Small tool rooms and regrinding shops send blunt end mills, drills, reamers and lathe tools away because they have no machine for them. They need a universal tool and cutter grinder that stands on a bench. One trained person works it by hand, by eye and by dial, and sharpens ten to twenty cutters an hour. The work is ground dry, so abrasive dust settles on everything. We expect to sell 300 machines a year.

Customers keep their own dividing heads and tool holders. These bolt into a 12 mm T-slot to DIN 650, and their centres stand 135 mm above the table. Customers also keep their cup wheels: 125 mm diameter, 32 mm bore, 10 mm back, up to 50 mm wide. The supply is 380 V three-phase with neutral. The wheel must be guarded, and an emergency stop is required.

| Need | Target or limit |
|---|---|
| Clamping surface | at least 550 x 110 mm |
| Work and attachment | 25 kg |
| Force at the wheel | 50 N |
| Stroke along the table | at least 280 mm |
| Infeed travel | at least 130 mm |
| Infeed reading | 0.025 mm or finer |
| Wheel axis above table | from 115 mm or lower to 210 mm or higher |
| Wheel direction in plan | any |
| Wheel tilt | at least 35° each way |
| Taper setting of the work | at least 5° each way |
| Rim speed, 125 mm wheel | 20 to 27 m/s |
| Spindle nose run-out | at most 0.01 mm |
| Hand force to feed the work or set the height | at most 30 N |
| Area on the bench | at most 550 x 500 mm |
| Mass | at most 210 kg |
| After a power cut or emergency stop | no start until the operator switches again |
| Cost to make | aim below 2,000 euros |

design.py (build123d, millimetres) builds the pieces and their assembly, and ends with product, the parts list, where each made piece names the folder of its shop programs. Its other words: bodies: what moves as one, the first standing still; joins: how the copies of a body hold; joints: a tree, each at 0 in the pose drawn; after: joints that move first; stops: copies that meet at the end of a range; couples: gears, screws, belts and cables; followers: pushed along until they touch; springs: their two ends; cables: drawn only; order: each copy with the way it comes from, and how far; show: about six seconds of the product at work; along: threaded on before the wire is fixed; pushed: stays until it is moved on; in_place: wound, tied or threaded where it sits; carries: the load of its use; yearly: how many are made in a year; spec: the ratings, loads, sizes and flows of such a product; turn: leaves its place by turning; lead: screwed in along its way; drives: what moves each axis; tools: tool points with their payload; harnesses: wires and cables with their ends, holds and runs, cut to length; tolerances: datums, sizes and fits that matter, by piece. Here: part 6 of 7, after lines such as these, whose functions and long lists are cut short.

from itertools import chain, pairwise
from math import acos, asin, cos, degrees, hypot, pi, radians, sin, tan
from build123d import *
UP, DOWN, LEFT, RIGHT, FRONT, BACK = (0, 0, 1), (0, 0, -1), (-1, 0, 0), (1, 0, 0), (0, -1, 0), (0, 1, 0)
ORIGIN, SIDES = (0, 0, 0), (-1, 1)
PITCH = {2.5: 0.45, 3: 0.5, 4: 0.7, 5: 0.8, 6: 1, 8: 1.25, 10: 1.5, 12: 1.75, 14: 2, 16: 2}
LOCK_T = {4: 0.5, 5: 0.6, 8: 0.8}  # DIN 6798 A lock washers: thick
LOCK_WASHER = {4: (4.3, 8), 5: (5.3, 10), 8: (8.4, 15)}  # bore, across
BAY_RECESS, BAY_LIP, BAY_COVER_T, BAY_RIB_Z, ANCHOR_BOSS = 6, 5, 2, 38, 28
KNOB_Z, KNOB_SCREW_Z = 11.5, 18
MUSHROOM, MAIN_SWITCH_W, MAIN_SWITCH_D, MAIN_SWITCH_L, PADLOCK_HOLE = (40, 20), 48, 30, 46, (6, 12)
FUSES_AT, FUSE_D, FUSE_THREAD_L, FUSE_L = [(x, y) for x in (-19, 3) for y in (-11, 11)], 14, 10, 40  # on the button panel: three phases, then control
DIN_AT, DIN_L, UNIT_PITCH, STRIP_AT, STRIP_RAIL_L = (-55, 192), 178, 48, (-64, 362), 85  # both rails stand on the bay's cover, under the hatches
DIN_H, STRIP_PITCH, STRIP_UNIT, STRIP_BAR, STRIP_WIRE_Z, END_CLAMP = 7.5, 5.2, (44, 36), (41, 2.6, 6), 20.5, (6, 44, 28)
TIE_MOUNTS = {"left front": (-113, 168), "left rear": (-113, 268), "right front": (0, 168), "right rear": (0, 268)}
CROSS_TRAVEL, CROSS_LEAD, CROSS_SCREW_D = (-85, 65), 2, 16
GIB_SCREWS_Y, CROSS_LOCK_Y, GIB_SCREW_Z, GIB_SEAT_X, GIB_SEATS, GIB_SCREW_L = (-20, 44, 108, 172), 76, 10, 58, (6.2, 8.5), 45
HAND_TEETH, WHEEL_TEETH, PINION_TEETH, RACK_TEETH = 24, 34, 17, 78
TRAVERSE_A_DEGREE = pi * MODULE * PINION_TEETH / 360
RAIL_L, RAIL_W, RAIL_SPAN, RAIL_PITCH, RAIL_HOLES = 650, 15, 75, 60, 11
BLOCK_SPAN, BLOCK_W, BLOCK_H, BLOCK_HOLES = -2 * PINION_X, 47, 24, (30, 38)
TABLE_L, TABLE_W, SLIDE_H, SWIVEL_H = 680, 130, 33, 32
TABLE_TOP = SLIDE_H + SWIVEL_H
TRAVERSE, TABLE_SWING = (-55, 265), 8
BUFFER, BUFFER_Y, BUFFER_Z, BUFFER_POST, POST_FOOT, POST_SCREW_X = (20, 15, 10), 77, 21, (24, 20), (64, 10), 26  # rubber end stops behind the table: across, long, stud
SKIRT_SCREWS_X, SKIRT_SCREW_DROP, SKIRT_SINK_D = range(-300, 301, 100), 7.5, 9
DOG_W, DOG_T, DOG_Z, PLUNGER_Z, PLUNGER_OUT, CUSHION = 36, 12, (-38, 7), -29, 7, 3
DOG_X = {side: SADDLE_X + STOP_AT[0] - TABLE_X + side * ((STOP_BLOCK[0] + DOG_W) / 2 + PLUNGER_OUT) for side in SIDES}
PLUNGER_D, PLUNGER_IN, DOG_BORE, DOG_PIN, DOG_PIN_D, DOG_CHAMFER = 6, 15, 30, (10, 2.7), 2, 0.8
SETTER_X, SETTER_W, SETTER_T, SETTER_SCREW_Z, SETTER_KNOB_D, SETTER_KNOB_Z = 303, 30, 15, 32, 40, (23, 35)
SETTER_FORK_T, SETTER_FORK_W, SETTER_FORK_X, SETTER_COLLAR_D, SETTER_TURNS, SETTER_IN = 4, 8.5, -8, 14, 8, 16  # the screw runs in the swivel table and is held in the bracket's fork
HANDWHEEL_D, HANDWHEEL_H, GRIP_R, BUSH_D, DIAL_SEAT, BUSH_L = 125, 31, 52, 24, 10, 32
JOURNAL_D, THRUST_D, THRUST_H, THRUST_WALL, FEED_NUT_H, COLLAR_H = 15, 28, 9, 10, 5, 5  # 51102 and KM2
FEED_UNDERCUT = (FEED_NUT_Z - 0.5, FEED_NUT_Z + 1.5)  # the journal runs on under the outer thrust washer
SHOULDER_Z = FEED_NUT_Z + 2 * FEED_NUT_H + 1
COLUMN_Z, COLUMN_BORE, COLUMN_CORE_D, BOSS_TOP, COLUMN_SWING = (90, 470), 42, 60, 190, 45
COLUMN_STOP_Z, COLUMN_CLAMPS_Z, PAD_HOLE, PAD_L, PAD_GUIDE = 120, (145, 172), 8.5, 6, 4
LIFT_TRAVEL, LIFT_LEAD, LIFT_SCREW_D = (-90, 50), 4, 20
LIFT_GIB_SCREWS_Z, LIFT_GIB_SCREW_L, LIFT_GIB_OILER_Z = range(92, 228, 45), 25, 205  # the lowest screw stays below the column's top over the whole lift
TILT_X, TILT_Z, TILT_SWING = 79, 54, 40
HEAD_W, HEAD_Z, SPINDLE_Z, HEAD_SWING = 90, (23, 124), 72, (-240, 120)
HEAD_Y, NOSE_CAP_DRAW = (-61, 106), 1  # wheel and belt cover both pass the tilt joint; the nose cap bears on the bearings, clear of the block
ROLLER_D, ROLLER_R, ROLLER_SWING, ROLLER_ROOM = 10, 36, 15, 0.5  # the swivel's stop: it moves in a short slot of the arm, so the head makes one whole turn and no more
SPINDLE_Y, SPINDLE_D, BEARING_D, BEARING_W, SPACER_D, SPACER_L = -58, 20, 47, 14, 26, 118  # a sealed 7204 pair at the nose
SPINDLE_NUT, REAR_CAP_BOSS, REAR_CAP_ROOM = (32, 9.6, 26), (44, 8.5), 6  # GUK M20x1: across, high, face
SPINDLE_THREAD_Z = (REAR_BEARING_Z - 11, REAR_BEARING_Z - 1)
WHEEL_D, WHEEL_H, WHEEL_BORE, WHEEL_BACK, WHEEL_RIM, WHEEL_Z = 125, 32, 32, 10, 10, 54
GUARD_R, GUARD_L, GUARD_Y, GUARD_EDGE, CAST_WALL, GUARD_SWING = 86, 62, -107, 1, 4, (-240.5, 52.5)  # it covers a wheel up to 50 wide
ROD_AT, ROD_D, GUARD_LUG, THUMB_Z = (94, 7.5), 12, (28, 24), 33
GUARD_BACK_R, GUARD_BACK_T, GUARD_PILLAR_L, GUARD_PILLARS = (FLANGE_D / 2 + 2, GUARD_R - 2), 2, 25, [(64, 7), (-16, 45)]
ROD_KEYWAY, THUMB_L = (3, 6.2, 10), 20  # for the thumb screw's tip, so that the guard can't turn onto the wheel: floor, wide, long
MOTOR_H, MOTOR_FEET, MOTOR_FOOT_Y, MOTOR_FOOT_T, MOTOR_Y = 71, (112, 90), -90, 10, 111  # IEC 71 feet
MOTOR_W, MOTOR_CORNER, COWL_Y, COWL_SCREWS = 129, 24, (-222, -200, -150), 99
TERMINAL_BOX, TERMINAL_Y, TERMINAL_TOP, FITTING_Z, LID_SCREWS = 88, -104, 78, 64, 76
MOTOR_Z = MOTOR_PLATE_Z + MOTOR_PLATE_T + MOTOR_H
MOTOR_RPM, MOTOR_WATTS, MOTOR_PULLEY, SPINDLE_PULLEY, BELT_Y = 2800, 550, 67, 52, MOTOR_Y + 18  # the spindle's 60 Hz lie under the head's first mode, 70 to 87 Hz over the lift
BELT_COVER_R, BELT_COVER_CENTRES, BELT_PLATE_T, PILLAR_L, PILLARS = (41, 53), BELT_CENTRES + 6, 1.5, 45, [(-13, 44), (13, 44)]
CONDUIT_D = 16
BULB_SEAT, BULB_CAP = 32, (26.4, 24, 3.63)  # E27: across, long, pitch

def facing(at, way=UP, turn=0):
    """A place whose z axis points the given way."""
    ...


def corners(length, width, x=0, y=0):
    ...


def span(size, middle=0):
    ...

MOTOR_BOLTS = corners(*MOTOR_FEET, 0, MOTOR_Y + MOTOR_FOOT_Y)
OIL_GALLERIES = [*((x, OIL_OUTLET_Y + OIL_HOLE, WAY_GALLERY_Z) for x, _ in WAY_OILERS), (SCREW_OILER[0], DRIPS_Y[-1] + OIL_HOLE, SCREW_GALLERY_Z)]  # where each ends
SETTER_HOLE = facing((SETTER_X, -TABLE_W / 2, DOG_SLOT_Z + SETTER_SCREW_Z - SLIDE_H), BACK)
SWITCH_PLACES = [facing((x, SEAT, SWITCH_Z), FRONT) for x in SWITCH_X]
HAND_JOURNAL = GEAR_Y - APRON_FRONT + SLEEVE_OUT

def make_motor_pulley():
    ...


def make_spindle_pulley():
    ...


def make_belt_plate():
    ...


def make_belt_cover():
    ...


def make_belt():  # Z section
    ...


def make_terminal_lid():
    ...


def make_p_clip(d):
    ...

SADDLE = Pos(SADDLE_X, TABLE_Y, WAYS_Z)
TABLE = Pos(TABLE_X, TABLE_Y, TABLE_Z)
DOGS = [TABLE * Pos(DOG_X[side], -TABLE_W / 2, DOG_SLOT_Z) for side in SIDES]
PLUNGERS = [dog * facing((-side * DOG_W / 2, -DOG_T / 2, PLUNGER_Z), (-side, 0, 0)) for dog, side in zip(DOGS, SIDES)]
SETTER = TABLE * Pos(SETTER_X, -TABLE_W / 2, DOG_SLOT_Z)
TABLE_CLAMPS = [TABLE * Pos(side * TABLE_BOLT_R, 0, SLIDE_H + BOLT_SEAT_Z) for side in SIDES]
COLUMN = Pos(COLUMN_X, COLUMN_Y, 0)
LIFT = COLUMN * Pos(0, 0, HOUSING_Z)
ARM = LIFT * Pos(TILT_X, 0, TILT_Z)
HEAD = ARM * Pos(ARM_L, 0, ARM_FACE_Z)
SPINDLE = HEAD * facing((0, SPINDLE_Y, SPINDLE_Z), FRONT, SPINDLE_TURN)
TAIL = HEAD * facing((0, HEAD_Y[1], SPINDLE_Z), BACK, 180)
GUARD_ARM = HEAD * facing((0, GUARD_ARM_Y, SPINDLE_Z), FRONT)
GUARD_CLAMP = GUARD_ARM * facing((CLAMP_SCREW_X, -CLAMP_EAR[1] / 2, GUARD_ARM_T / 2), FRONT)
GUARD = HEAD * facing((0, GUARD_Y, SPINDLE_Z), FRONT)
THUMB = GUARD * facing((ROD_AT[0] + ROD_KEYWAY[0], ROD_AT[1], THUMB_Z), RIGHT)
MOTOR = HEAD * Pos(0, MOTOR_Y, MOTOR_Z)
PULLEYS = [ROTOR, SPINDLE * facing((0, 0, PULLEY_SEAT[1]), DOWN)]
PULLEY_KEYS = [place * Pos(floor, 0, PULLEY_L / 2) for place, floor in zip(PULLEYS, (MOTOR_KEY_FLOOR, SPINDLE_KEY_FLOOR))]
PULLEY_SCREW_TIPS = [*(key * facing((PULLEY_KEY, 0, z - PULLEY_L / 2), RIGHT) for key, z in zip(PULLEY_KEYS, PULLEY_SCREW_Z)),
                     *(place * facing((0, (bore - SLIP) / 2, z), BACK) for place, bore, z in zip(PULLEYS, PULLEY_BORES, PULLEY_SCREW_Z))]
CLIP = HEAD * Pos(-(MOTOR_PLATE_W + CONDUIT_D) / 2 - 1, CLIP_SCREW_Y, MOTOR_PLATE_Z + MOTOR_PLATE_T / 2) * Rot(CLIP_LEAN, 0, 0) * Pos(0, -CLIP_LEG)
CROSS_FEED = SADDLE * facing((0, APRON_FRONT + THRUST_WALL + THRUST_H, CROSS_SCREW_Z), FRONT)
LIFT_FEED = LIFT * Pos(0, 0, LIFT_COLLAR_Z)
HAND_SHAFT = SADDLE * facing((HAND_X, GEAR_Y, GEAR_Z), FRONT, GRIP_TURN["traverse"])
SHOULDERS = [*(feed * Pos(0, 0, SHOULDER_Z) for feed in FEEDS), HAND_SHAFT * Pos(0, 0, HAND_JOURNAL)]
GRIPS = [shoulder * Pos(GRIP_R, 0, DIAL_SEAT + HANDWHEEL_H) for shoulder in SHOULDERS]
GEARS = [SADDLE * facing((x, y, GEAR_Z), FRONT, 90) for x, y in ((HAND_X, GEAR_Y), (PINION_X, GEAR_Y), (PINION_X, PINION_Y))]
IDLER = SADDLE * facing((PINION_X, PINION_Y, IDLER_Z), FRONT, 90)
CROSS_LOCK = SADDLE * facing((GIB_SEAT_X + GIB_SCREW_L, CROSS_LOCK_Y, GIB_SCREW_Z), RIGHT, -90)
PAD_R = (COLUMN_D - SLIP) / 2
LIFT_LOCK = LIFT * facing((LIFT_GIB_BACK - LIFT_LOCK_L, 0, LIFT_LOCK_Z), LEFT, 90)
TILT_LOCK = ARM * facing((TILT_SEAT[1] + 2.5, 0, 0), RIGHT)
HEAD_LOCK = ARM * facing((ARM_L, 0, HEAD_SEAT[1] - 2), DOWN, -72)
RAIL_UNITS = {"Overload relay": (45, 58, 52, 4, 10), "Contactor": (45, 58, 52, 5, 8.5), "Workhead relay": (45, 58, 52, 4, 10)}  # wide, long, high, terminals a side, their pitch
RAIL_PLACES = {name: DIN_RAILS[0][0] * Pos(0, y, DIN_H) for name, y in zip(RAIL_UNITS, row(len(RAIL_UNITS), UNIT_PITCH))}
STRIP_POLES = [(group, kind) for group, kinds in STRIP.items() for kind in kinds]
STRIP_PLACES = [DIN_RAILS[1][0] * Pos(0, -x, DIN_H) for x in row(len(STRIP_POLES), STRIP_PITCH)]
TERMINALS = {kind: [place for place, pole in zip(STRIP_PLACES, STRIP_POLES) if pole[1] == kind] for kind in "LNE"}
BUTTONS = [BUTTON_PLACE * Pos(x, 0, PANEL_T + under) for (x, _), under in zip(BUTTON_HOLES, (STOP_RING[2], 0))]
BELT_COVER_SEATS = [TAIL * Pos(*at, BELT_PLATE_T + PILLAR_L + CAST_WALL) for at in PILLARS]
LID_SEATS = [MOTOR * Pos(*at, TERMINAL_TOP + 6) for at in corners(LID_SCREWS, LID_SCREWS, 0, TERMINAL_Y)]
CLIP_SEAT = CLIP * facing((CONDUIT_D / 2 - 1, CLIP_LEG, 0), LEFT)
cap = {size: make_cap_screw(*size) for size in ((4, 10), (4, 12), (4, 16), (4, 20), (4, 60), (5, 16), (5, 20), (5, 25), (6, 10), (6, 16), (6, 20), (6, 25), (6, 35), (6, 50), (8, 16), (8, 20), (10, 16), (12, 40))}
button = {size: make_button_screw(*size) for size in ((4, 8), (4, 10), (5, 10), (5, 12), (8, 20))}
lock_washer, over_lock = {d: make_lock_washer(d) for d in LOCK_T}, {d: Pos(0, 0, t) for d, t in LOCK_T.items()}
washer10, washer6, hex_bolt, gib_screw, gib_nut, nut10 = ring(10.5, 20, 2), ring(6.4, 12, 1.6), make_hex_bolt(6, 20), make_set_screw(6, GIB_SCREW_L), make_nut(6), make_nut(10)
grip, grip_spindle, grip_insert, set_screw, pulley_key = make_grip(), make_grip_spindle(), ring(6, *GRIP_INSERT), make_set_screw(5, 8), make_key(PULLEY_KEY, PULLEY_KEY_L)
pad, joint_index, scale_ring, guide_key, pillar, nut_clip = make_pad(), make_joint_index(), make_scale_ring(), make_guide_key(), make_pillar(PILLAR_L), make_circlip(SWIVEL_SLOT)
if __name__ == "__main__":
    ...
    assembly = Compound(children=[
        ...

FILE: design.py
        MOTOR * Pos(0, TERMINAL_Y, TERMINAL_TOP) * make_terminal_lid(),  # Terminal lid-1
        *[place * lock_washer[4] for place in LID_SEATS],  # Terminal lid lock washer
        *[place * over_lock[4] * cap[4, 12] for place in LID_SEATS],  # Terminal lid screw
        *[HEAD * Pos(*at, MOTOR_Z - MOTOR_H + MOTOR_FOOT_T) * washer6 for at in MOTOR_BOLTS],  # Motor washer
        *[HEAD * Pos(*at, MOTOR_Z - MOTOR_H + MOTOR_FOOT_T + 1.6) * hex_bolt for at in MOTOR_BOLTS],  # Motor bolt
        *[place * pulley_key for place in PULLEY_KEYS],  # Pulley key
        PULLEYS[0] * make_motor_pulley(),  # Motor pulley-1
        PULLEYS[1] * make_spindle_pulley(),  # Spindle pulley-1
        *[tip * Pos(0, 0, 8) * set_screw for tip in PULLEY_SCREW_TIPS],  # Pulley set screw
        TAIL * Pos(0, 0, BELT_Y - HEAD_Y[1]) * make_belt(),  # Belt-1
        TAIL * make_belt_plate(),  # Belt plate-1
        *[TAIL * Pos(*at, BELT_PLATE_T) * pillar for at in PILLARS],  # Pillar
        TAIL * Pos(0, 0, BELT_PLATE_T) * make_belt_cover(),  # Belt cover-1
        *[place * lock_washer[5] for place in BELT_COVER_SEATS],  # Belt cover lock washer
        *[place * over_lock[5] * button[5, 12] for place in BELT_COVER_SEATS],  # Belt cover screw
        CLIP * make_p_clip(CONDUIT_D),  # Conduit clip-1
        CLIP_SEAT * lock_washer[4],  # Clip lock washer-1
        CLIP_SEAT * over_lock[4] * button[4, 8],  # Clip screw-1
    ])


# The product

WHITE, DARK, ORANGE, SILVER = "#d5dae0 paint", "#26292e paint", "#e0440e paint", "#c9ced6 paint"
IRON, STEEL, C45, FREE_STEEL, SHEET = "cast iron", "mild steel S235", "steel C45", "free-cutting steel 11SMnPb30", "steel DC01"
BRONZE, ALLOY, ALLOY_SHEET = "bronze CuSn12", "aluminium 6061-T6", "aluminium 5052-H32"
BLACK, BRIGHT = "blackened steel", "zinc steel"
MOTOR_UNIT = "three-phase induction motor IEC 71 B3, 2-pole, 380 V 550 W 2800 rpm"
LAMP_UNIT = "gooseneck machine lamp 220 V with E27 holder and toggle switch"
SWITCH_UNIT = "reversing cam switch 3-pole 380 V 20 A with detents and a contact that is closed at stop, plate 64 x 64"
MAIN_SWITCH_UNIT = "padlockable main switch (isolator) 3-pole 400 V 10 A with detents, for a 30 hole"
RAIL_UNIT = "linear guide size 15, rail 650 with two flange blocks, oiled through their top ports"
GRIP_UNIT, THUMB_UNIT = "revolving handle 22 x 63, M6", "knurled thumb screw M6x20"
WHEEL_UNIT = "resin-bonded diamond taper cup wheel 125 x 32 x 32"
THRUST_UNIT, NOSE_UNIT = "thrust ball bearing 51102", "sealed angular contact ball bearing 7204 C 2RZ P4, 20 x 47 x 14, greased for life, of a preloaded back-to-back pair"
REAR_UNIT = "sealed deep-groove ball bearing 6004-2RS, 20 x 42 x 12"
TERMINAL_NAMES = {"L": "Line terminal", "N": "Neutral terminal", "E": "Earth terminal"}


def made(material, finish, *names, **more):
    return {name: {"folder": name.lower().replace(" ", "_"), "material": material, "finish": finish, **more} for name in names}


def standard(what, finish, *names):
    return {name: {"bought": what, "finish": finish} for name in names}


def unit(name, what, material, finish, *threads, **more):
    return {name: {"bought": what, "material": material, "finish": finish, **({"threads": list(threads)} if threads else {}), **more}}


def lock_washers(d, *names):
    what = {"bought": f"serrated lock washer DIN 6798 A {LOCK_WASHER[d][0]}", "material": "spring steel", "finish": BRIGHT}
    return {f"{name} lock washer": what for name in names}


def rail_terminal(kind, what, finish):
    return {**unit(TERMINAL_NAMES[kind], what, "PA6", finish), **unit(f"{TERMINAL_NAMES[kind]} bar", what, "brass", "brass")}


def male(d, start, end, pitch=None, on=Pos()):
    """A thread along the z axis of a place in the piece."""
    return {"male": True, "d": d, "pitch": pitch or PITCH[d], "from": point(on, 0, 0, start), "to": point(on, 0, 0, end)}


def female(*sizes, **more):
    return {**male(*sizes, **more), "male": False}


def point(place, x=0, y=0, z=0):
    return [round(value, 3) for value in (place * Pos(x, y, z)).position]


def one(*names, number=1):
    return [f"{name}-{number}" for name in names]


def many(name, last, first=1):
    return [f"{name}-{number}" for number in range(first, last + 1)]


def locked(name, last=1, first=1):
    """The lock washers of a piece, then its screws."""
    return many(f"{name} lock washer", last, first), many(f"{name} screw", last, first)


def put(way, travel, *batches):
    """Steps that come from the same side; each batch is a copy or a list of copies."""
    return [{"put": [batch] if isinstance(batch, str) else batch, "from": list(way), "travel": travel} for batch in batches]


def aside(name, first, *steps_after):
    return {"group": name, "steps": [{"put": [first] if isinstance(first, str) else first}, *steps_after]}


def joint(name, kind, on, place, axis, limits=None, moves=None, **more):
    return {"name": name, "type": kind, "on": on, "moves": moves or name, "at": point(place), "axis": list(axis), **({"range": list(limits)} if limits else {}), **more}


def clamp(name, on, place, inward, d, pair, undone=None):
    """A clamp screw or nut, tight as drawn."""
    return joint(name, "screw", on, place, inward, (undone or SLACK, 0), pitch=PITCH[d], holds_by=pair)


def both_stops(name, limits, *pair):
    return [{"joint": name, "at": at, "between": list(pair)} for at in limits]


def feed_threads():
    return [male(JOURNAL_D, FEED_UNDERCUT[1], SHOULDER_Z, 1), male(10, SHOULDER_Z + BUSH_L + 2, SHOULDER_Z + BUSH_L + 12)]


def wheel_set(number):
    return one("Handwheel bush", "Handwheel key", "Handwheel", "Handwheel ring", "Handwheel washer", "Dome nut", "Grip insert", "Grip spindle", number=number)


def wheel_steps(number, name, out, dial_copy=None, dial_screw_way=None):
    bush, key, wheel, trim, washer, nut, insert, spindle = wheel_set(number)
    key_way = [round(value, 4) for value in Plane(SHOULDERS[number - 1]).x_dir]
    dial_steps = [*put([-v for v in out], 30, dial_copy), *put(dial_screw_way, 50, f"Dial screw-{number}")] if dial_copy else []
    return [aside(name, bush, *put(out, 50, wheel, trim, insert), *dial_steps), *put(key_way, 10, key), *put(out, 70, f"@{name}", washer, nut, [spindle, f"Grip-{number}"])]


def terminals(copy, at, out, row, pitch, by="screw"):
    return {"on": copy, "by": by, "at": list(at), "out": list(out), "row": list(row), "pitch": pitch}


def unit_side(name, side):
    """The terminals on the left or right of a unit on the long rail, pin 1 at the front."""
    _, length, _, _, pitch = RAIL_UNITS[name]
    return terminals(f"{name}-1", point(RAIL_PLACES[name], side * length / 2, 0, TERMINAL_Z), (side, 0, 0), BACK, pitch)


def strip_side(group, side):
    """The front or rear of one group of terminals on the short rail, named by its middle one; pin 1 is at the left."""
    poles = [k for k, pole in enumerate(STRIP_POLES) if pole[0] == group]
    x = sum(STRIP_PLACES[k].position.X for k in poles) / len(poles)
    return terminals(STRIP_BARS[poles[len(poles) // 2]], (x, STRIP_AT[1] + side * STRIP_BAR[0] / 2, BAY_RECESS + DIN_H + STRIP_WIRE_Z), (0, side, 0), RIGHT, STRIP_PITCH)


def lug(copy, place, out):
    """A ring terminal on the lock washer of an earth point."""
    return {"on": copy, "by": "ring M4", "at": point(place, z=LOCK_T[4]), "out": list(out), "row": [round(value) for value in Plane(place).z_dir]}


def service_loop(*via):
    return {"via": list(via), "cover": "braid"}


def breakout(x, y, along=BACK):
    return {"at": [x, y, LOOM_Z], "along": list(along)}


def gripped(copy, place, z, along):
    return {"by": copy, "at": point(place, z=z), "along": list(along)}


def three_phases(nets, start, end, amps, first=(1, 1), mm2=0.75):
    return [[net, f"{start}.{first[0] + k}", f"{end}.{first[1] + k}", f"{mm2} mm2 {colour}", amps] for k, (net, colour) in enumerate(zip(nets.split(), PHASE_COLOURS))]


def fit(at, size, **more):
    return {"at": list(at), "size": size, **more}


def bands(datums, *features):
    return {"general": "ISO 2768-mK", "datums": [list(datum) for datum in datums], "features": list(features)}


def cores(*conductors):
    return [[net, str(pin), str(pin), colour, amps] for pin, (net, colour, amps) in enumerate(conductors, 1)]


STRIP_CASES, STRIP_BARS = [[f"{TERMINAL_NAMES[kind]}{part}-{TERMINALS[kind].index(place) + 1}" for place, (_, kind) in zip(STRIP_PLACES, STRIP_POLES)] for part in ("", " bar")]
FUSE_COPIES = [*many("Main fuse", 3), "Control fuse-1"]
SADDLE_OILERS, BLOCK_OILERS, HOUSING_OILERS = many("Oiler", 5), many("Oiler", 9, 6), many("Oiler", 13, 11)
LIFT_GIB_SET = [many(f"Lift gib {name}", len(LIFT_GIB_SCREWS_Z)) for name in ("screw", "nut")]
TERMINAL_Z, LOOM_Z, LOOM_X = 32, BAY_RECESS + 9, sorted({x for x, _ in TIE_MOUNTS.values()})
PHASE_COLOURS, EARTH, CONTROL_WIRE, MOTOR_AMPS, WORKHEAD_AMPS = ("brown", "black", "grey"), "green-yellow", "0.75 mm2 red", 1.4, 0.6
SUPPLY_AMPS = MOTOR_AMPS + WORKHEAD_AMPS
SLACK, THUMB_OUT, SETTER_OUT = -30, -3.5 * 360, -60 * 360
HAND_RATIO = HAND_TEETH / WHEEL_TEETH
A_DEGREE = {"cross": CROSS_LEAD / 360, "lift": LIFT_LEAD / 360, "traverse": TRAVERSE_A_DEGREE * HAND_RATIO}
MOTOR_TORQUE = MOTOR_WATTS / (MOTOR_RPM * pi / 30)
RIGHT_DOG_TRAVEL = SETTER_X - DOG_X[1] - (SETTER_W + DOG_W) / 2
DOGS_APART = {"left dog lever": SLACK, "right dog lever": SLACK, "left dog": -TRAVERSE[1], "right dog": -TRAVERSE[0]}
TABLE_FREE = {"left table clamp": SLACK, "right table clamp": SLACK}
SETTER_OFF = {"setter nut": SLACK, "setter": 60}
COLUMN_FREE = {"lower column clamp": SLACK, "upper column clamp": SLACK}
SET_UP_CLAMPS = [*TABLE_FREE, *COLUMN_FREE, "left dog lever", "right dog lever", "lift lock", "tilt lock", "head lock"]

product = {
    "name": "Universal tool and cutter grinder",
    "yearly": 300,
    "pieces": {
        **made(IRON, DARK, "Base"),
        **made(IRON, WHITE, "Saddle", "Lift housing", "Lift cap", "Spindle block", "Dresser stand"),
        **made("ductile iron", WHITE, "Arm"),  # half as stiff again as grey iron
        **made(IRON, "steel", "Slide table", "End block"),
        **made(IRON, "steel", "Swivel table", threads=[female(8, 0, SETTER_IN + SETTER_TURNS + 2, 1, SETTER_HOLE)]),
        **made("aluminium A356", ORANGE, "Wheel guard"),
        **made("aluminium A356", WHITE, "Belt cover"),
        **made(SHEET, DARK, "Bay cover", "Hatch cover", "Inlet panel", "Button panel"),
        **made(STEEL, DARK, "Lamp bracket"),
        **made(SHEET, WHITE, "End cover", "Belt plate", "Way cover"),
        **made(SHEET, ORANGE, "Gear cover", "Gear pan", "Guard back"),
        **made(SHEET, BRIGHT, "Wiper plate"),
        **made("felt", "felt", "Way wiper"),
        **made("rubber NBR", "black rubber", "Hatch gasket"),
        **made(ALLOY_SHEET, "aluminium", "Skirt", "Name plate", "Handwheel ring", "Column scale", "Lift index", "Joint index"),
        **made("brass C260", "brass", "Data plate", "Table scale", "Table index"),
        **made("brass C360", "brass", "Pad"),
        **made(STEEL, WHITE, "Motor plate", "Motor cheek"),
        **made(STEEL, BLACK, "Guard arm", "Idler bracket", "Buffer post", "Table lug"),
        **made(C45, "steel", "Column", "Apron", "Gib", "Rack", "Hand gear", "Reduction gear", "Pinion", "Pinion shaft", "Idler stud", "Table pivot", "Bearing spacer"),
        **made(C45, BLACK, "Nose cap", "Rear cap", "Wheel hub", "Wheel flange", "Swivel nut", "Guard rod", "Stop collar"),
        **made(C45, "chrome", "Stop block", "Left dog", "Right dog", "Plunger"),
        **made(FREE_STEEL, BRIGHT, "Handwheel bush"),
        **made(STEEL, "chrome", "Scale ring"),
        **made(ALLOY, "aluminium", "Index collar", "Cross dial", "Lift dial", "Motor pulley", "Spindle pulley"),
        **made(BRONZE, "bronze", "Traverse sleeve", "Cross nut", "Lift nut", "Guide key", "Lift gib"),
        **made("bronze CuAl10", "bronze", "Idler gear"),
        **made("bakelite", "black plastic", "Handwheel"),
        **made(C45, "steel", "Cross screw", "Lift screw", threads=feed_threads()),
        **made(C45, "steel", "Traverse shaft", threads=[male(10, HAND_JOURNAL + BUSH_L + 2, HAND_JOURNAL + BUSH_L + 12)]),
        **made(STEEL, BRIGHT, "Setter bracket"),
        **made(FREE_STEEL, BRIGHT, "Setter screw", threads=[male(8, -SETTER_IN, SETTER_TURNS - 2, 1)]),
        **made("alloy steel 42CrMo4", "steel", "Spindle", threads=[male(SPINDLE_D, *SPINDLE_THREAD_Z, 1)]),

        **standard("ISO4762 M4x10", BRIGHT, "Lamp screw"),
        **standard("ISO4762 M4x12", BRIGHT, "Switch screw", "Terminal lid screw"),
        **standard("ISO4762 M4x12 with thread lock", BRIGHT, "Bearing cap screw", "Wiper screw"),
        **standard("ISO4762 M4x16", BLACK, "Index collar screw", "Flange screw"),
        **standard("ISO4762 M4x20", BLACK, "Rail screw"),
        **standard("ISO4762 M4x60", BRIGHT, "Cowl screw"),
        **standard("ISO4762 M5x16", BLACK, "Guide key screw"),
        **standard("ISO4762 M5x20", BLACK, "Rack screw", "Lift nut screw", "Block screw", "Guard arm screw"),
        **standard("ISO4762 M5x25", BLACK, "Idler screw"),
        **standard("ISO4762 M6x10", BLACK, "Pen screw"),
        **standard("ISO4762 M6x16", BLACK, "Motor plate screw"),
        **standard("ISO4762 M6x20", BLACK, "Cross nut screw", "Buffer post screw"),
        **standard("ISO4762 M6x25", BLACK, "Table lug screw"),
        **standard("ISO4762 M6x35", BLACK, "End block screw"),
        **standard("ISO4762 M6x50", BLACK, "Stop block screw"),
        **standard("ISO4762 M8x16", BLACK, "Stop collar screw"),
        **standard("ISO4762 M8x20", BLACK, "Lift cap screw", "Lamp bracket screw", "Hub screw"),
        **standard("ISO4762 M8x20 with thread lock", BLACK, "Apron screw"),
        **standard("ISO4762 M12x40", BLACK, "Cross stop screw"),
        **standard("ISO4762 M10x16", BLACK, "Column clamp screw", "Grease plug"),
        **standard("ISO7380 M4x8", BRIGHT, "Bay cover screw", "Earth screw", "Panel screw", "Gear cover screw", "Gear pan screw", "Clip screw", "Cable clip screw"),
        **standard("ISO7380 M4x10", BRIGHT, "Hatch cover screw"),
        **standard("ISO7380 M5x10", BRIGHT, "End cover screw", "Way cover screw", "Guard back screw"),
        **standard("ISO7380 M5x12", BRIGHT, "Belt cover screw"),
        **standard("ISO7380 M8x20", BLACK, "Table clamp bolt"),
        **standard("ISO10642 M4x10", BLACK, "Skirt screw"),
        **standard("ISO7045 M2.5x6", BRIGHT, "Knob screw"),
        **standard("STUD M4x8", BRIGHT, "DIN rail stud"),
        **standard("STUD M4x10", BRIGHT, "Earth stud"),
        **standard("ISO4026 M5x8", BLACK, "Dial screw"),
        **standard("ISO4026 M5x8 with thread lock", BLACK, "Pulley set screw"),
        **standard("ISO4026 M6x6 with thread lock", BLACK, "Oil plug"),
        **standard("ISO4026 M6x25", BLACK, "Lift gib screw"),
        **standard("ISO4026 M6x45", BLACK, "Gib screw"),
        **standard("ISO4026 M8x40", BLACK, "Setter stud"),
        **standard("ISO4026 M10x20 with thread lock", BLACK, "Column stop screw"),
        **standard("ISO4017 M6x20 with thread lock", BRIGHT, "Motor bolt"),
        **standard("ISO4017 M8x25", BRIGHT, "Cheek bolt"),
        **standard("ISO4017 M8x50", BRIGHT, "Jack screw"),
        **standard("ISO4017 M14x65", BRIGHT, "Tilt bolt"),
        **standard("ISO4032 M4", BRIGHT, "Earth nut", "DIN rail nut"),
        **standard("ISO4032 M6", BRIGHT, "Gib nut", "Lift gib nut"),
        **standard("ISO4032 M8", BRIGHT, "Setter nut", "Jack nut"),
        **standard("ISO4032 M10", BRIGHT, "Dresser nut"),
        **standard("ISO4032 M10 with thread lock", BRIGHT, "Guard rod nut"),
        **standard("DIN1587 M10", "chrome", "Dome nut"),
        **standard("ISO7089 M4", BRIGHT, "Cable clip washer"),
        **standard("ISO7089 M5", BRIGHT, "Guide key washer"),
        **standard("ISO7089 M6", BRIGHT, "Motor washer"),
        **standard("ISO7089 M8", BRIGHT, "Cheek washer"),
        **standard("ISO7089 M10", BRIGHT, "Handwheel washer", "Dresser washer", "Head lock washer"),
        **standard("ISO2338 6x24", "steel", "Apron dowel"),
        **standard("GLAND M16", "black plastic", "Mains gland"),
        **standard("GLAND M12", "black plastic", "Lamp gland"),

        **unit("Rivet", "round-head grooved pin ISO 8746 2x5", "brass", "brass"),
        **unit("Circlip", "circlip DIN 471 45 x 1.75", "spring steel", BLACK, flexible=True),
        **unit("Swivel nut circlip", "circlip DIN 471 12 x 1", "spring steel", BLACK, flexible=True),
        **unit("Column wiper", "felt sealing strip DIN 5419 4 x 5, 265 long", "felt", "felt"),
        **unit("Left way felt", "felt sealing strip DIN 5419 4 x 5, 43.5 long", "felt", "felt"),
        **unit("Right way felt", "felt sealing strip DIN 5419 4 x 5, 35.5 long", "felt", "felt"),
        **unit("Buffer", "rubber buffer 20 x 15, 70 Shore A, with a steel stud M6x10", "rubber", "black rubber", male(6, 0, -BUFFER[2]), grams=14),
        **unit("Stop roller", "cylindrical roller DIN 5402 10 x 10", "bearing steel 100Cr6", "steel"),
        **unit("Gear pin", "grooved pin ISO 8740 4x20", "steel", "steel"),
        **unit("Dog pin", "grooved pin ISO 8740 2x10", "steel", "steel"),
        **unit("Drive pin", "grooved pin ISO 8741 4x10", "steel", "steel"),
        **unit("Column stop pin", "grooved pin ISO 8741 6x12", "steel", "steel"),
        **unit("Tilt stop pin", "grooved pin ISO 8741 8x20", "steel", "steel"),
        **lock_washers(4, "Earth", "Panel", "Bay cover", "Hatch cover", "DIN rail", "Gear cover", "Gear pan", "Clip", "Terminal lid"),
        **lock_washers(5, "End cover", "Way cover", "Belt cover", "Guard back"),
        **lock_washers(8, "Lamp bracket", "Stop collar"),
        **unit("Flange lock washer", "ribbed lock washer for M4 cap screws, 4.3 x 7 x 0.5", "spring steel", BLACK),
        **unit("Wave spring", "bearing preload wave washer 35 x 41 x 0.5, 3 waves, free height 3.5", "spring steel", BLACK, flexible=True),
        **unit("Oiler", "press-in ball oiler 8 x 8", "brass", "brass"),
        **unit("Handwheel key", "parallel key DIN 6885 A 4x4x20", "steel", "steel"),
        **unit("Pulley key", "parallel key DIN 6885 A 5x5x25", "steel", "steel"),
        **unit("Tilt washer", "hardened washer ISO 7092 M14", "steel", BRIGHT),
        **unit("Feed locknut", "locknut KM2 M15x1", "steel", "steel", female(JOURNAL_D, 0, FEED_NUT_H, 1)),
        **unit("Spindle locknut", "self-locking slotted nut GUK M20x1 with a nylon ring", "steel", BRIGHT, female(SPINDLE_D, 0, SPINDLE_NUT[1], 1)),
        **unit("T-nut", "T-nut DIN 508 M8 for slot 10", "steel", BLACK, female(8, -6, 6)),
        **unit("Dresser bolt", "T-bolt M10x45 for slot 12", "steel", BLACK, male(10, 15, 45)),
        **unit("Pillar", "hexagon spacer M5x45, male and female", "steel", BRIGHT, male(5, 0, -8), female(5, PILLAR_L - 10, PILLAR_L)),
        **unit("Guard pillar", "hexagon spacer M5x25, male and female", "steel", BRIGHT, male(5, 0, -8), female(5, GUARD_PILLAR_L - 10, GUARD_PILLAR_L)),
        **unit("Grip insert", "knurled mould-in insert M6, 9 x 11", "brass", "brass", female(6, 0, 11)),
        **unit("Plunger spring", "compression spring, wire 0.8, outer 5.6, 10 coils, free length 19", "spring steel", "steel", grams=0.8),
        **unit("Feed bush", "sintered bronze bush 15 x 19 x 10", "sintered bronze", "bronze"),
        **unit("Pinion bush", "sintered bronze bush 12 x 16 x 16", "sintered bronze", "bronze"),
        **unit("Idler bush", "sintered bronze bush 10 x 14 x 12", "sintered bronze", "bronze"),
        **unit("Thrust bearing washer", THRUST_UNIT, "steel", "steel"),
        **unit("Thrust bearing race", THRUST_UNIT, "steel", "steel"),
        **unit("Nose bearing inner ring", NOSE_UNIT, "steel", "steel", grams=35),
        **unit("Nose bearing outer ring", NOSE_UNIT, "steel", "steel", grams=70),
        **unit("Rear bearing inner ring", REAR_UNIT, "steel", "steel", grams=24),
        **unit("Rear bearing outer ring", REAR_UNIT, "steel", "steel", grams=45),
        **unit("Rail", RAIL_UNIT, "steel", "steel", grams=960),
        **unit("Rail block", RAIL_UNIT, "steel", "steel", *[female(5, BLOCK_H - 9, BLOCK_H, on=Pos(*at)) for at in corners(*BLOCK_HOLES)], grams=180),
        **unit("Grip", GRIP_UNIT, "bakelite", "black plastic"),
        **unit("Grip spindle", GRIP_UNIT, "steel", "chrome", male(6, 0, -9)),
        **unit("Dog lever", "adjustable clamp lever 63, M8x25", "zinc", "chrome", male(8, 0, -25)),
        **unit("Cross lock lever", "adjustable clamp lever 63, M8x45", "zinc", "chrome", male(8, 0, -GIB_SCREW_L)),
        **unit("Lift lock lever", "adjustable clamp lever 85, M10x35", "zinc", "black paint", male(10, 0, -35)),
        **unit("Head lock lever", "adjustable clamp lever 85, M10x40", "zinc", "black paint", male(10, 0, -40)),
        **unit("Thumb screw", THUMB_UNIT, "steel", BRIGHT, male(6, 0, THUMB_L)),
        **unit("Thumb knob", THUMB_UNIT, "PA6", "black plastic"),
        **unit("Diamond pen", "single-point diamond dresser 10 x 78", "steel", "chrome"),
        **unit("Pen cap", "soft end cap 10 x 17", "PVC", "#0d4a44 plastic"),
        **unit("Cup wheel", WHEEL_UNIT, "aluminium", "aluminium"),
        **unit("Diamond rim", WHEEL_UNIT, "bakelite", "#4d2a22 plastic", grams=35),
        **unit("Belt", "V-belt Z 18, 10 x 6, datum length 479", "rubber", "black rubber"),
        **unit("Motor", MOTOR_UNIT, "aluminium", SILVER, female(16, 0, 4, 1.5, facing((-TERMINAL_BOX / 2, TERMINAL_Y, FITTING_Z), RIGHT)),
               *[female(4, TERMINAL_TOP - 10, TERMINAL_TOP, on=Pos(*at)) for at in corners(LID_SCREWS, LID_SCREWS, 0, TERMINAL_Y)],
               *[female(4, 0, 12, on=facing((x, COWL_Y[2], z), BACK)) for x, z in corners(COWL_SCREWS, COWL_SCREWS)], grams=5400),
        **unit("Motor shaft", MOTOR_UNIT, "steel", "steel", grams=650),
        **unit("Terminal board", MOTOR_UNIT, "bakelite", "brown plastic"),
        **unit("Fan cowl", "fan cowl of the IEC 71 frame", "aluminium", SILVER),
        **unit("Terminal lid", "terminal box lid of the IEC 71 frame", "aluminium", SILVER, grams=90),  # cowl and lid come with the motor
        **unit("Cam switch", SWITCH_UNIT, "PA6", "#e8dcc8 plastic", grams=160),
        **unit("Switch knob", SWITCH_UNIT, "ABS", "#d3200f plastic", female(2.5, KNOB_SCREW_Z - 8, KNOB_SCREW_Z)),
        **unit("Switch plate", SWITCH_UNIT, "ABS", "#e09a22 plastic"),
        **unit("DIN rail", f"DIN rail 35 x 7.5 x {DIN_L}", "steel", BRIGHT),
        **unit("Short DIN rail", "DIN rail 35 x 7.5 x 85", "steel", BRIGHT),
        **unit("Tie mount", "self-adhesive cable tie mount 12.5 x 12.5", "PA6", "white plastic"),
        **rail_terminal("L", "clip-on feed-through terminal 2.5 mm2, 800 V 24 A, grey", "grey plastic"),
        **rail_terminal("N", "clip-on feed-through terminal 2.5 mm2, 800 V 24 A, blue", "blue plastic"),
        **rail_terminal("E", "clip-on earth terminal 2.5 mm2, bonded to the rail by its foot", "#8fb51d plastic"),
        **unit("End clamp", "clip-on end clamp for the 35 rail", "PA6", "dark grey plastic"),
        **unit("Main fuse", "shock-safe panel fuse holder 500 V with 5 A slow ceramic fuse 6.3 x 32", "PA6", "black plastic", male(FUSE_D, 0, -FUSE_THREAD_L, 1), grams=14),
        **unit("Control fuse", "shock-safe panel fuse holder 500 V with 1 A slow ceramic fuse 6.3 x 32", "PA6", "black plastic", male(FUSE_D, 0, -FUSE_THREAD_L, 1), grams=14),
        **unit("Holder nut", "panel nut M14x1", "PA6", "black plastic", female(FUSE_D, 0, 3, 1)),
        **unit("Contactor", "clip-on mini contactor 3-pole 9 A with holding contact, coil 220 V", "PA6", "grey plastic", grams=180),
        **unit("Overload relay", "clip-on thermal overload relay 1.2 to 1.8 A with automatic reset", "PA6", "grey plastic", grams=150),
        **unit("Workhead relay", "clip-on thermal overload relay 0.55 to 0.8 A with automatic reset", "PA6", "grey plastic", grams=150),
        **unit("Main switch", MAIN_SWITCH_UNIT, "PA6", "yellow plastic", male(MAIN_SWITCH_D, 0, -14, 1.5), grams=70),
        **unit("Main switch handle", MAIN_SWITCH_UNIT, "PA6", "red plastic"),
        **unit("Main switch nut", "ring nut M30x1.5", "PA6", "black plastic", female(MAIN_SWITCH_D, 0, 5, 1.5)),
        **unit("Workhead socket", "capped panel socket 22, 3-pole and earth, 400 V 10 A", "PA6", "black plastic", male(22, 0, -14, 1), grams=25),
        **unit("Mains plug", "mains plug IEC 60309, 3P+N+E, 380 V 16 A", "PA6", "red plastic", grams=160),
        **unit("Emergency stop", "latching emergency stop button 22 with a 40 mushroom, 1 NC, 250 V", "PA6", "red plastic", male(22, 0, -14, 1), grams=35),
        **unit("Yellow ring", "legend plate 45 for a 22 device", "PC", "yellow plastic"),
        **unit("Device nut", "ring nut M22x1", "PA6", "black plastic", female(22, 0, 5, 1)),
        **unit("Gland nut", "gland locknut M16x1.5", "PA6", "black plastic", female(16, 0, 5, 1.5)),
        **unit("Conduit fitting", "conduit gland M16x1.5 with cable grip, for 16 corrugated conduit", "PA6", "black plastic", male(16, 0, -8, 1.5)),
        **unit("Conduit clip", "P-clip 16", "steel", BRIGHT),
        **unit("Cable clip", "P-clip 6", "PA6", "black plastic"),
        **unit("Lamp foot", LAMP_UNIT, "zinc", "black paint", grams=120),
        **unit("Gooseneck", LAMP_UNIT, "steel", "black plastic", grams=420),
        **unit("Lamp shade", LAMP_UNIT, "aluminium", "#565c62 paint", inside="white paint"),
        **unit("Lamp holder", LAMP_UNIT, "PBT-GF30", "chrome", female(BULB_CAP[0], -BULB_SEAT - BULB_CAP[1], -BULB_SEAT, BULB_CAP[2]), grams=50),
        **unit("Bulb", "LED bulb E27 220 V 9 W", "PC", "white plastic", male(BULB_CAP[0], -BULB_CAP[1], 0, BULB_CAP[2]), grams=45),
    },
    "bodies": {
        "frame": ["Base-1"],
        "saddle": [*one("Saddle", "Gib", "Way wiper", "Wiper plate", "Way cover", "Cross stop screw", "Apron", "Index collar", "Feed bush", "Traverse sleeve", "Idler stud", "Idler bracket", "Gear cover", "Stop block"),
                   *one("Left way felt", "Right way felt", "Buffer post"), *many("Buffer post screw", 2), *many("Buffer", 2), *many("Oil plug", len(OIL_GALLERIES)),
                   *many("Gib screw", 4), *many("Gib nut", 4), *SADDLE_OILERS, *BLOCK_OILERS, "Oiler-10", *many("Apron screw", 2), *many("Apron dowel", 2), *many("Index collar screw", 2),
                   *many("Thrust bearing race", 2), *many("Pinion bush", 2), *many("Idler screw", 2), *chain(*locked("Gear cover", 2), *locked("Way cover", 3)), *many("Stop block screw", 2),
                   *many("Rail block", 4), *many("Block screw", 16), *many("Wiper screw", 4), "Gear pan-1", *chain(*locked("Gear pan", 2))],
        "cross wheel": [*one("Cross screw", "Cross dial", "Dial screw"), *many("Thrust bearing washer", 2), *many("Feed locknut", 2), *wheel_set(1)],
        "cross lock": ["Cross lock lever-1"],
        "traverse wheel": [*one("Traverse shaft", "Hand gear", "Gear pin"), *wheel_set(3)],
        "pinion": [*one("Pinion shaft", "Reduction gear", "Pinion"), *many("Gear pin", 3, 2)],
        "idler": one("Idler gear", "Idler bush"),
        "slide table": [*one("Slide table", "Rack", "Table index", "Table pivot"), *many("Rail", 2), *many("Rail screw", 2 * RAIL_HOLES), *many("Rack screw", 4), *many("Skirt", 2),
                        *many("Skirt screw", 2 * len(SKIRT_SCREWS_X)), *many("End block", 2), *many("End block screw", 4), *many("End cover", 2), *chain(*locked("End cover", 4)),
                        *many("Table lug", 2), *many("Table lug screw", 4)],
        "swivel table": [*one("Swivel table", "Table scale", "Dresser stand", "Dresser bolt", "Dresser washer", "Dresser nut", "Diamond pen", "Pen cap", "Pen screw"),
                         *many("Swivel nut", 2), *many("Swivel nut circlip", 2)],
        "left table clamp": ["Table clamp bolt-1"], "right table clamp": ["Table clamp bolt-2"],
        "left dog": ["Left dog-1", *one("T-nut", "Dog pin", "Plunger spring")],
        "right dog": ["Right dog-1", *one("T-nut", "Dog pin", "Plunger spring", number=2)],
        "left dog lever": ["Dog lever-1"], "right dog lever": ["Dog lever-2"], "left plunger": ["Plunger-1"], "right plunger": ["Plunger-2"],
        "setter": ["Setter bracket-1", "T-nut-3", "Setter stud-1"], "setter nut": ["Setter nut-1"], "setter screw": ["Setter screw-1"],
        **{name: [f"Column clamp screw-{k}"] for k, name in enumerate(COLUMN_FREE, 1)},
        "column": [*one("Column", "Lift nut"), *many("Lift nut screw", 4), *many("Column stop pin", 2)],
        "housing": [*one("Lift housing", "Column wiper", "Name plate", "Lift cap", "Lift index", "Joint index", "Tilt stop pin", "Grease plug", "Lift gib"), *chain(*LIFT_GIB_SET), *HOUSING_OILERS, "Feed bush-2",
                    *many("Guide key", 2), *many("Guide key washer", 4), *many("Guide key screw", 4), *many("Lift cap screw", 4), *many("Rivet", 12, 9), *many("Thrust bearing race", 4, 3)],
        "lift wheel": [*one("Lift screw", "Lift dial", "Stop collar", "Stop collar lock washer", "Stop collar screw"), "Dial screw-2", *many("Thrust bearing washer", 4, 3), *many("Feed locknut", 4, 3), *wheel_set(2)],
        "lift lock": ["Lift lock lever-1"], "tilt lock": ["Tilt bolt-1"],
        "arm": [*one("Arm", "Scale ring", "Tilt washer", "Head lock washer"), "Joint index-2", *many("Rivet", 14, 13)],
        "stop roller": ["Stop roller-1"],
        "head": [*one("Spindle block", "Rear bearing outer ring", "Wave spring", "Nose cap", "Circlip", "Rear cap", "Motor plate", "Motor", "Fan cowl",
                      "Terminal board", "Terminal lid", "Belt", "Belt plate", "Belt cover", "Conduit clip", "Jack screw", "Jack nut"), "Scale ring-2", "Conduit fitting-2",
                 *many("Nose bearing outer ring", 2), *many("Bearing cap screw", 8), *many("Motor plate screw", 4), *many("Motor cheek", 2), *many("Cheek washer", 4), *many("Cheek bolt", 4), *many("Cowl screw", 4),
                 *many("Motor washer", 4), *many("Motor bolt", 4), *many("Pillar", 2), *chain(*locked("Terminal lid", 4), *locked("Belt cover", 2), *locked("Clip"))],
        "head lock": ["Head lock lever-1"],
        "guard arm": [*one("Guard arm", "Guard rod", "Guard rod nut", "Guard back"), *many("Guard pillar", 2), *chain(*locked("Guard back", 2))],
        "guard arm clamp": ["Guard arm screw-1"], "guard": ["Wheel guard-1"], "guard lock": one("Thumb screw", "Thumb knob"),
        "motor": [*one("Motor shaft", "Pulley key", "Motor pulley", "Pulley set screw"), "Pulley set screw-3"],
        "spindle": [*one("Spindle", "Rear bearing inner ring", "Bearing spacer", "Spindle locknut", "Drive pin", "Wheel hub", "Hub screw", "Cup wheel", "Diamond rim", "Wheel flange",
                         "Spindle pulley"), "Pulley key-2", "Pulley set screw-2", "Pulley set screw-4", *many("Nose bearing inner ring", 2), *chain(*locked("Flange", 3))],
        "cross grip": ["Grip-1"], "lift grip": ["Grip-2"], "traverse grip": ["Grip-3"],
        "wheel switch": one("Switch knob", "Knob screw"), "workhead switch": one("Switch knob", "Knob screw", number=2), "main switch": ["Main switch handle-1"],
    },
    "joins": [
        *[[rivet, "Base-1", "press"] for rivet in many("Rivet", 8)],
        *[[f"Rivet-{9 + 2 * k + n}", seat, "press"] for k, seat in enumerate(one("Lift cap", "Lift housing", "Arm")) for n in range(2)],
        *[[copy, "Saddle-1", "press"] for copy in (*SADDLE_OILERS, *BLOCK_OILERS, *many("Pinion bush", 2), *many("Apron dowel", 2))],
        *[[copy, "DIN rail-1", "clamp"] for copy in (*one(*RAIL_UNITS), *many("End clamp", 2))],
        *[[copy, "Short DIN rail-1", "clamp"] for copy in (*STRIP_CASES, *many("End clamp", 4, 3))],
        ["Earth stud-1", "Inlet panel-1", "press"], ["Earth stud-2", "Button panel-1", "press"], *[[stud, "Bay cover-1", "press"] for stud in many("DIN rail stud", 4)],  # they clinch themselves
        *[[mount, "Bay cover-1", "glue"] for mount in many("Tie mount", len(TIE_MOUNTS))],
        *[[felt, "Saddle-1", "glue"] for felt in one("Left way felt", "Right way felt")],
        *[[f"Handwheel-{k}", f"{name}-{k}", how] for k in (1, 2, 3) for name, how in (("Handwheel bush", "overmould"), ("Handwheel ring", "glue"), ("Grip insert", "overmould"))],
        *[[f"Gear pin-{k}", gear, "press"] for k, gear in enumerate(one("Hand gear", "Reduction gear", "Pinion"), 1)],
        *[[copy, "Spindle-1", "press"] for copy in (*many("Nose bearing inner ring", 2), "Rear bearing inner ring-1", "Drive pin-1")],
        *[[pin, "Column-1", "press"] for pin in many("Column stop pin", 2)],
        ["Feed bush-1", "Apron-1", "press"], ["Feed bush-2", "Lift cap-1", "press"], ["Traverse sleeve-1", "Apron-1", "press"], ["Idler stud-1", "Idler bracket-1", "press"],
        ["Idler bush-1", "Idler gear-1", "press"], ["Oiler-10", "Traverse sleeve-1", "press"],
        ["Table pivot-1", "Slide table-1", "press"], ["Dog pin-1", "Left dog-1", "press"], ["Dog pin-2", "Right dog-1", "press"], ["Tilt stop pin-1", "Lift housing-1", "press"],
        ["Scale ring-1", "Arm-1", "press"], ["Scale ring-2", "Spindle block-1", "press"],  # shrunk on warm
        *[[copy, "Lift housing-1", "press"] for copy in HOUSING_OILERS], ["Pen cap-1", "Diamond pen-1", "press"],
        ["Thumb knob-1", "Thumb screw-1", "press"],  # its maker moulds it on
        ["Name plate-1", "Lift housing-1", "glue"], ["Table scale-1", "Swivel table-1", "glue"], ["Table index-1", "End block-2", "glue"],
    ],
    "joints": [
        joint("cross", "slide", "frame", SADDLE, BACK, CROSS_TRAVEL, "saddle"),
        joint("cross wheel", "hinge", "saddle", CROSS_FEED, BACK, [end / A_DEGREE["cross"] for end in CROSS_TRAVEL], after={"cross lock": SLACK}),
        clamp("cross lock", "saddle", CROSS_LOCK, LEFT, 8, ["Cross lock lever-1", "Gib-1"]),

        joint("traverse", "slide", "saddle", TABLE, RIGHT, TRAVERSE, "slide table", after=DOGS_APART),
        joint("traverse wheel", "hinge", "saddle", HAND_SHAFT, BACK, [end / A_DEGREE["traverse"] for end in TRAVERSE], after=DOGS_APART),
        joint("pinion", "hinge", "saddle", GEARS[2], BACK),
        joint("idler", "hinge", "saddle", IDLER, BACK),
        joint("table swivel", "hinge", "slide table", TABLE * Pos(0, 0, SLIDE_H), UP, span(2 * TABLE_SWING), "swivel table", after={**TABLE_FREE, **SETTER_OFF, "setter screw": SETTER_OUT},
              holds_by=["Swivel table-1", "Slide table-1"]),
        *[clamp(name, "swivel table", place, DOWN, 8, [f"Table clamp bolt-{k}", "Swivel table-1"]) for k, (name, place) in enumerate(zip(TABLE_FREE, TABLE_CLAMPS), 1)],
        joint("setter", "slide", "slide table", SETTER, RIGHT, (0, 60), comes_out=True, after={"setter nut": SLACK}, holds_by=["Setter bracket-1", "Slide table-1"]),
        clamp("setter nut", "setter", SETTER, BACK, 8, ["Setter nut-1", "Setter bracket-1"]),
        # In its fork the setter's screw pushes and pulls the table 1.5 degrees each way; it comes out for the largest swings.
        joint("setter screw", "screw", "swivel table", SETTER * Pos(0, 0, SETTER_SCREW_Z), BACK, (SETTER_OUT, SETTER_TURNS * 360), pitch=1, comes_out=True, after=SETTER_OFF),
        joint("left dog", "slide", "slide table", DOGS[0], RIGHT, (-TABLE_L / 2 - DOG_X[-1] - DOG_W, 0), comes_out=True, after={"left dog lever": SLACK}, holds_by=["Left dog-1", "Slide table-1"]),
        joint("right dog", "slide", "slide table", DOGS[1], RIGHT, (0, RIGHT_DOG_TRAVEL), after={"right dog lever": SLACK}, holds_by=["Right dog-1", "Slide table-1"]),
        clamp("left dog lever", "left dog", DOGS[0], BACK, 8, ["Dog lever-1", "Left dog-1"]),
        clamp("right dog lever", "right dog", DOGS[1], BACK, 8, ["Dog lever-2", "Right dog-1"]),
        joint("left plunger", "slide", "left dog", PLUNGERS[0], LEFT, (0, CUSHION)),
        joint("right plunger", "slide", "right dog", PLUNGERS[1], RIGHT, (0, CUSHION)),
        joint("column swivel", "hinge", "frame", COLUMN * Pos(0, 0, BOSS_TOP), UP, span(2 * COLUMN_SWING), "column",
              after={**COLUMN_FREE, "cross lock": SLACK, "cross wheel": -30 / A_DEGREE["cross"]}, holds_by=["Pad-1", "Column-1"]),
        *[clamp(name, "frame", COLUMN * Pos(0, PAD_R, z), FRONT, 10, one("Column clamp screw", "Pad", number=k)) for k, (name, z) in enumerate(zip(COLUMN_FREE, COLUMN_CLAMPS_Z), 1)],
        joint("lift", "slide", "column", LIFT, UP, LIFT_TRAVEL, "housing", holds_by=["Lift gib-1", "Column-1"]),
        joint("lift wheel", "hinge", "housing", LIFT_FEED, UP, [end / A_DEGREE["lift"] for end in LIFT_TRAVEL], after={"lift lock": SLACK}, holds_by=["Lift screw-1", "Lift nut-1"]),  # the thread locks itself
        clamp("lift lock", "housing", LIFT_LOCK, RIGHT, 10, ["Lift lock lever-1", "Lift gib-1"]),
        joint("head tilt", "hinge", "housing", ARM, RIGHT, span(2 * TILT_SWING), "arm", after={"tilt lock": SLACK}, holds_by=["Arm-1", "Lift housing-1"]),
        clamp("tilt lock", "housing", TILT_LOCK, LEFT, 14, ["Tilt bolt-1", "Tilt washer-1"]),
        joint("head swivel", "hinge", "arm", HEAD, UP, HEAD_SWING, "head", after={"head lock": SLACK}, holds_by=["Spindle block-1", "Arm-1"]),
        joint("stop roller", "hinge", "arm", HEAD, UP, span(2 * ROLLER_SWING)),  # it slides along the arm's curved slot
        clamp("head lock", "head", HEAD_LOCK, UP, 10, ["Head lock lever-1", "Head lock washer-1"]),
        joint("guard arm", "hinge", "head", GUARD_ARM, FRONT, GUARD_SWING, after={"guard arm clamp": SLACK}, holds_by=["Guard arm-1", "Nose cap-1"]),
        clamp("guard arm clamp", "guard arm", GUARD_CLAMP, UP, 5, one("Guard arm screw", "Guard arm")),
        joint("guard", "slide", "guard arm", GUARD * Pos(*ROD_AT), FRONT, (0, GUARD_L + 10), comes_out=True, after={"guard lock": THUMB_OUT}, holds_by=["Thumb screw-1", "Guard rod-1"]),
        clamp("guard lock", "guard", THUMB, LEFT, 6, ["Thumb screw-1", "Guard rod-1"], THUMB_OUT),
        joint("motor", "hinge", "head", MOTOR, BACK),
        joint("spindle", "hinge", "head", SPINDLE, BACK),
        *[joint(f"{name} grip", "hinge", f"{name} wheel", place, way) for name, place, way in zip(("cross", "lift", "traverse"), GRIPS, (BACK, UP, BACK))],
        *[joint(name, "hinge", "frame", place, BACK, (-60, 60), holds_by=one("Switch knob", "Cam switch", number=k)) for k, (name, place) in enumerate(zip(("wheel switch", "workhead switch"), SWITCH_PLACES), 1)],
        joint("main switch", "hinge", "frame", BUTTONS[1], RIGHT, (0, 90), holds_by=one("Main switch handle", "Main switch")),
    ],
    "stops": [
        *both_stops("cross", CROSS_TRAVEL, "Cross stop screw-1", "Base-1"),
        {"joint": "lift", "at": LIFT_TRAVEL[0], "between": ["Lift screw-1", "Lift nut-1"]},
        {"joint": "lift", "at": LIFT_TRAVEL[1], "between": ["Stop collar-1", "Lift nut-1"]},
        {"joint": "traverse", "at": TRAVERSE[0], "between": ["Plunger-2", "Stop block-1"]},
        {"joint": "traverse", "at": TRAVERSE[1], "between": ["Plunger-1", "Stop block-1"]},
        *[{"joint": "traverse", "at": at, "between": one("Table lug", "Buffer", number=k)} for at, k in zip(TRAVERSE, (2, 1))],
        {"joint": "table swivel", "at": -TABLE_SWING, "between": ["Swivel nut-2", "Slide table-1"]},
        {"joint": "table swivel", "at": TABLE_SWING, "between": ["Swivel nut-1", "Slide table-1"]},
        *[{"joint": "column swivel", "at": -side * COLUMN_SWING, "between": [f"Column stop pin-{k}", "Column stop screw-1"]} for k, side in enumerate(SIDES, 1)],
        *both_stops("guard arm", GUARD_SWING, "Guard arm-1", "Fan cowl-1"),
        *both_stops("head tilt", span(2 * TILT_SWING), "Arm-1", "Tilt stop pin-1"),
        *both_stops("head swivel", HEAD_SWING, "Stop roller-1", "Arm-1"),
        *both_stops("stop roller", span(2 * ROLLER_SWING), "Stop roller-1", "Arm-1"),
        {"joint": "guard", "at": 0, "between": ["Wheel guard-1", "Guard rod-1"]},
        {"joint": "left dog", "at": 0, "between": ["Plunger-1", "Stop block-1"]},
        {"joint": "right dog", "at": 0, "between": ["Plunger-2", "Stop block-1"]},
        {"joint": "right dog", "at": RIGHT_DOG_TRAVEL, "between": ["Right dog-1", "Setter bracket-1"]},
        {"joint": "setter screw", "at": SETTER_TURNS * 360, "between": ["Setter screw-1", "Swivel table-1"]},
        *[{"joint": f"{side.lower()} plunger", "at": at, "between": [f"Plunger-{k}", other]} for k, side in ((1, "Left"), (2, "Right")) for at, other in ((0, f"Dog pin-{k}"), (CUSHION, f"{side} dog-1"))],
    ],
    "couples": [
        {"follows": "cross", "drive": "cross wheel", "ratio": A_DEGREE["cross"], "between": ["Cross nut-1", "Cross screw-1"]},
        {"follows": "lift", "drive": "lift wheel", "ratio": A_DEGREE["lift"], "between": ["Lift nut-1", "Lift screw-1"]},
        {"follows": "pinion", "drive": "traverse wheel", "ratio": -HAND_RATIO, "between": ["Reduction gear-1", "Hand gear-1"]},
        {"follows": "idler", "drive": "pinion", "ratio": -1, "between": ["Idler gear-1", "Pinion-1"]},
        {"follows": "traverse", "drive": "idler", "ratio": TRAVERSE_A_DEGREE, "between": ["Rack-1", "Idler gear-1"]},
        {"follows": "spindle", "drive": "motor", "between": ["Spindle pulley-1", "Motor pulley-1"], "belt": "Belt-1"},
    ],
    "followers": [{"joint": "stop roller", "between": ["Stop roller-1", "Spindle block-1"], "pushed": True}],
    "springs": [{"copy": f"Plunger spring-{k}", "from": [f"{side} dog", point(place, z=-DOG_BORE)], "to": [f"{side} plunger", point(place, z=-PLUNGER_IN)]}
                for k, (side, place) in enumerate(zip(("left", "right"), PLUNGERS), 1)],
    "drives": [{"joint": "motor", "by": ["Motor-1", "Motor shaft-1"], "rated": round(MOTOR_TORQUE, 2), "peak": round(2.2 * MOTOR_TORQUE, 1), "speed": 6 * MOTOR_RPM, "brake": False}],
    "tools": [{"on": "Swivel table-1", "at": point(TABLE, z=TABLE_TOP), "payload_kg": 30}, {"on": "Cup wheel-1", "at": point(SPINDLE, z=WHEEL_Z + WHEEL_BACK), "payload_kg": 1}],
    "carries": [{"on": ["Swivel table-1"], "newtons": 300}],
    # Supply: 380 V three-phase with neutral and earth, 2 A, in 1.5 mm2 from the cord over the terminal strip and the main switch to three 5 A fuses, then to the contactor.
    # Wheel motor, 550 W, 1.4 A: contactor, overload relay, left cam switch, strip, then a four-core cable in the conduit.
    # Workhead socket, 0.6 A: contactor, right cam switch, workhead relay. Lamp, 220 V 9 W: 1 A fuse, strip, three-core cable, its own toggle.
    # Contactor coil, 220 V: 1 A fuse, both relays' contacts, emergency stop, then both cam switches' STOP contacts, which the holding contact bridges.
    # After a trip, an emergency stop or a power cut, nothing starts until both cam switches have been at STOP. The fuses are changed from outside.
    # Earth: the strip's rail joins four earth terminals, which serve base, motor, lamp, socket and both panels.
    # The loom is made up on the bay's floor, on the bench. Its tails reach out through the walls' openings: each cam switch is wired 100 out of its seat, the button
    # panel 90 and the inlet panel 60. As they go in, the tails fold into service loops, so each of them comes out again with its wires on.
    "harnesses": [
        {"name": "Bay loom", "after": "End clamp-1",
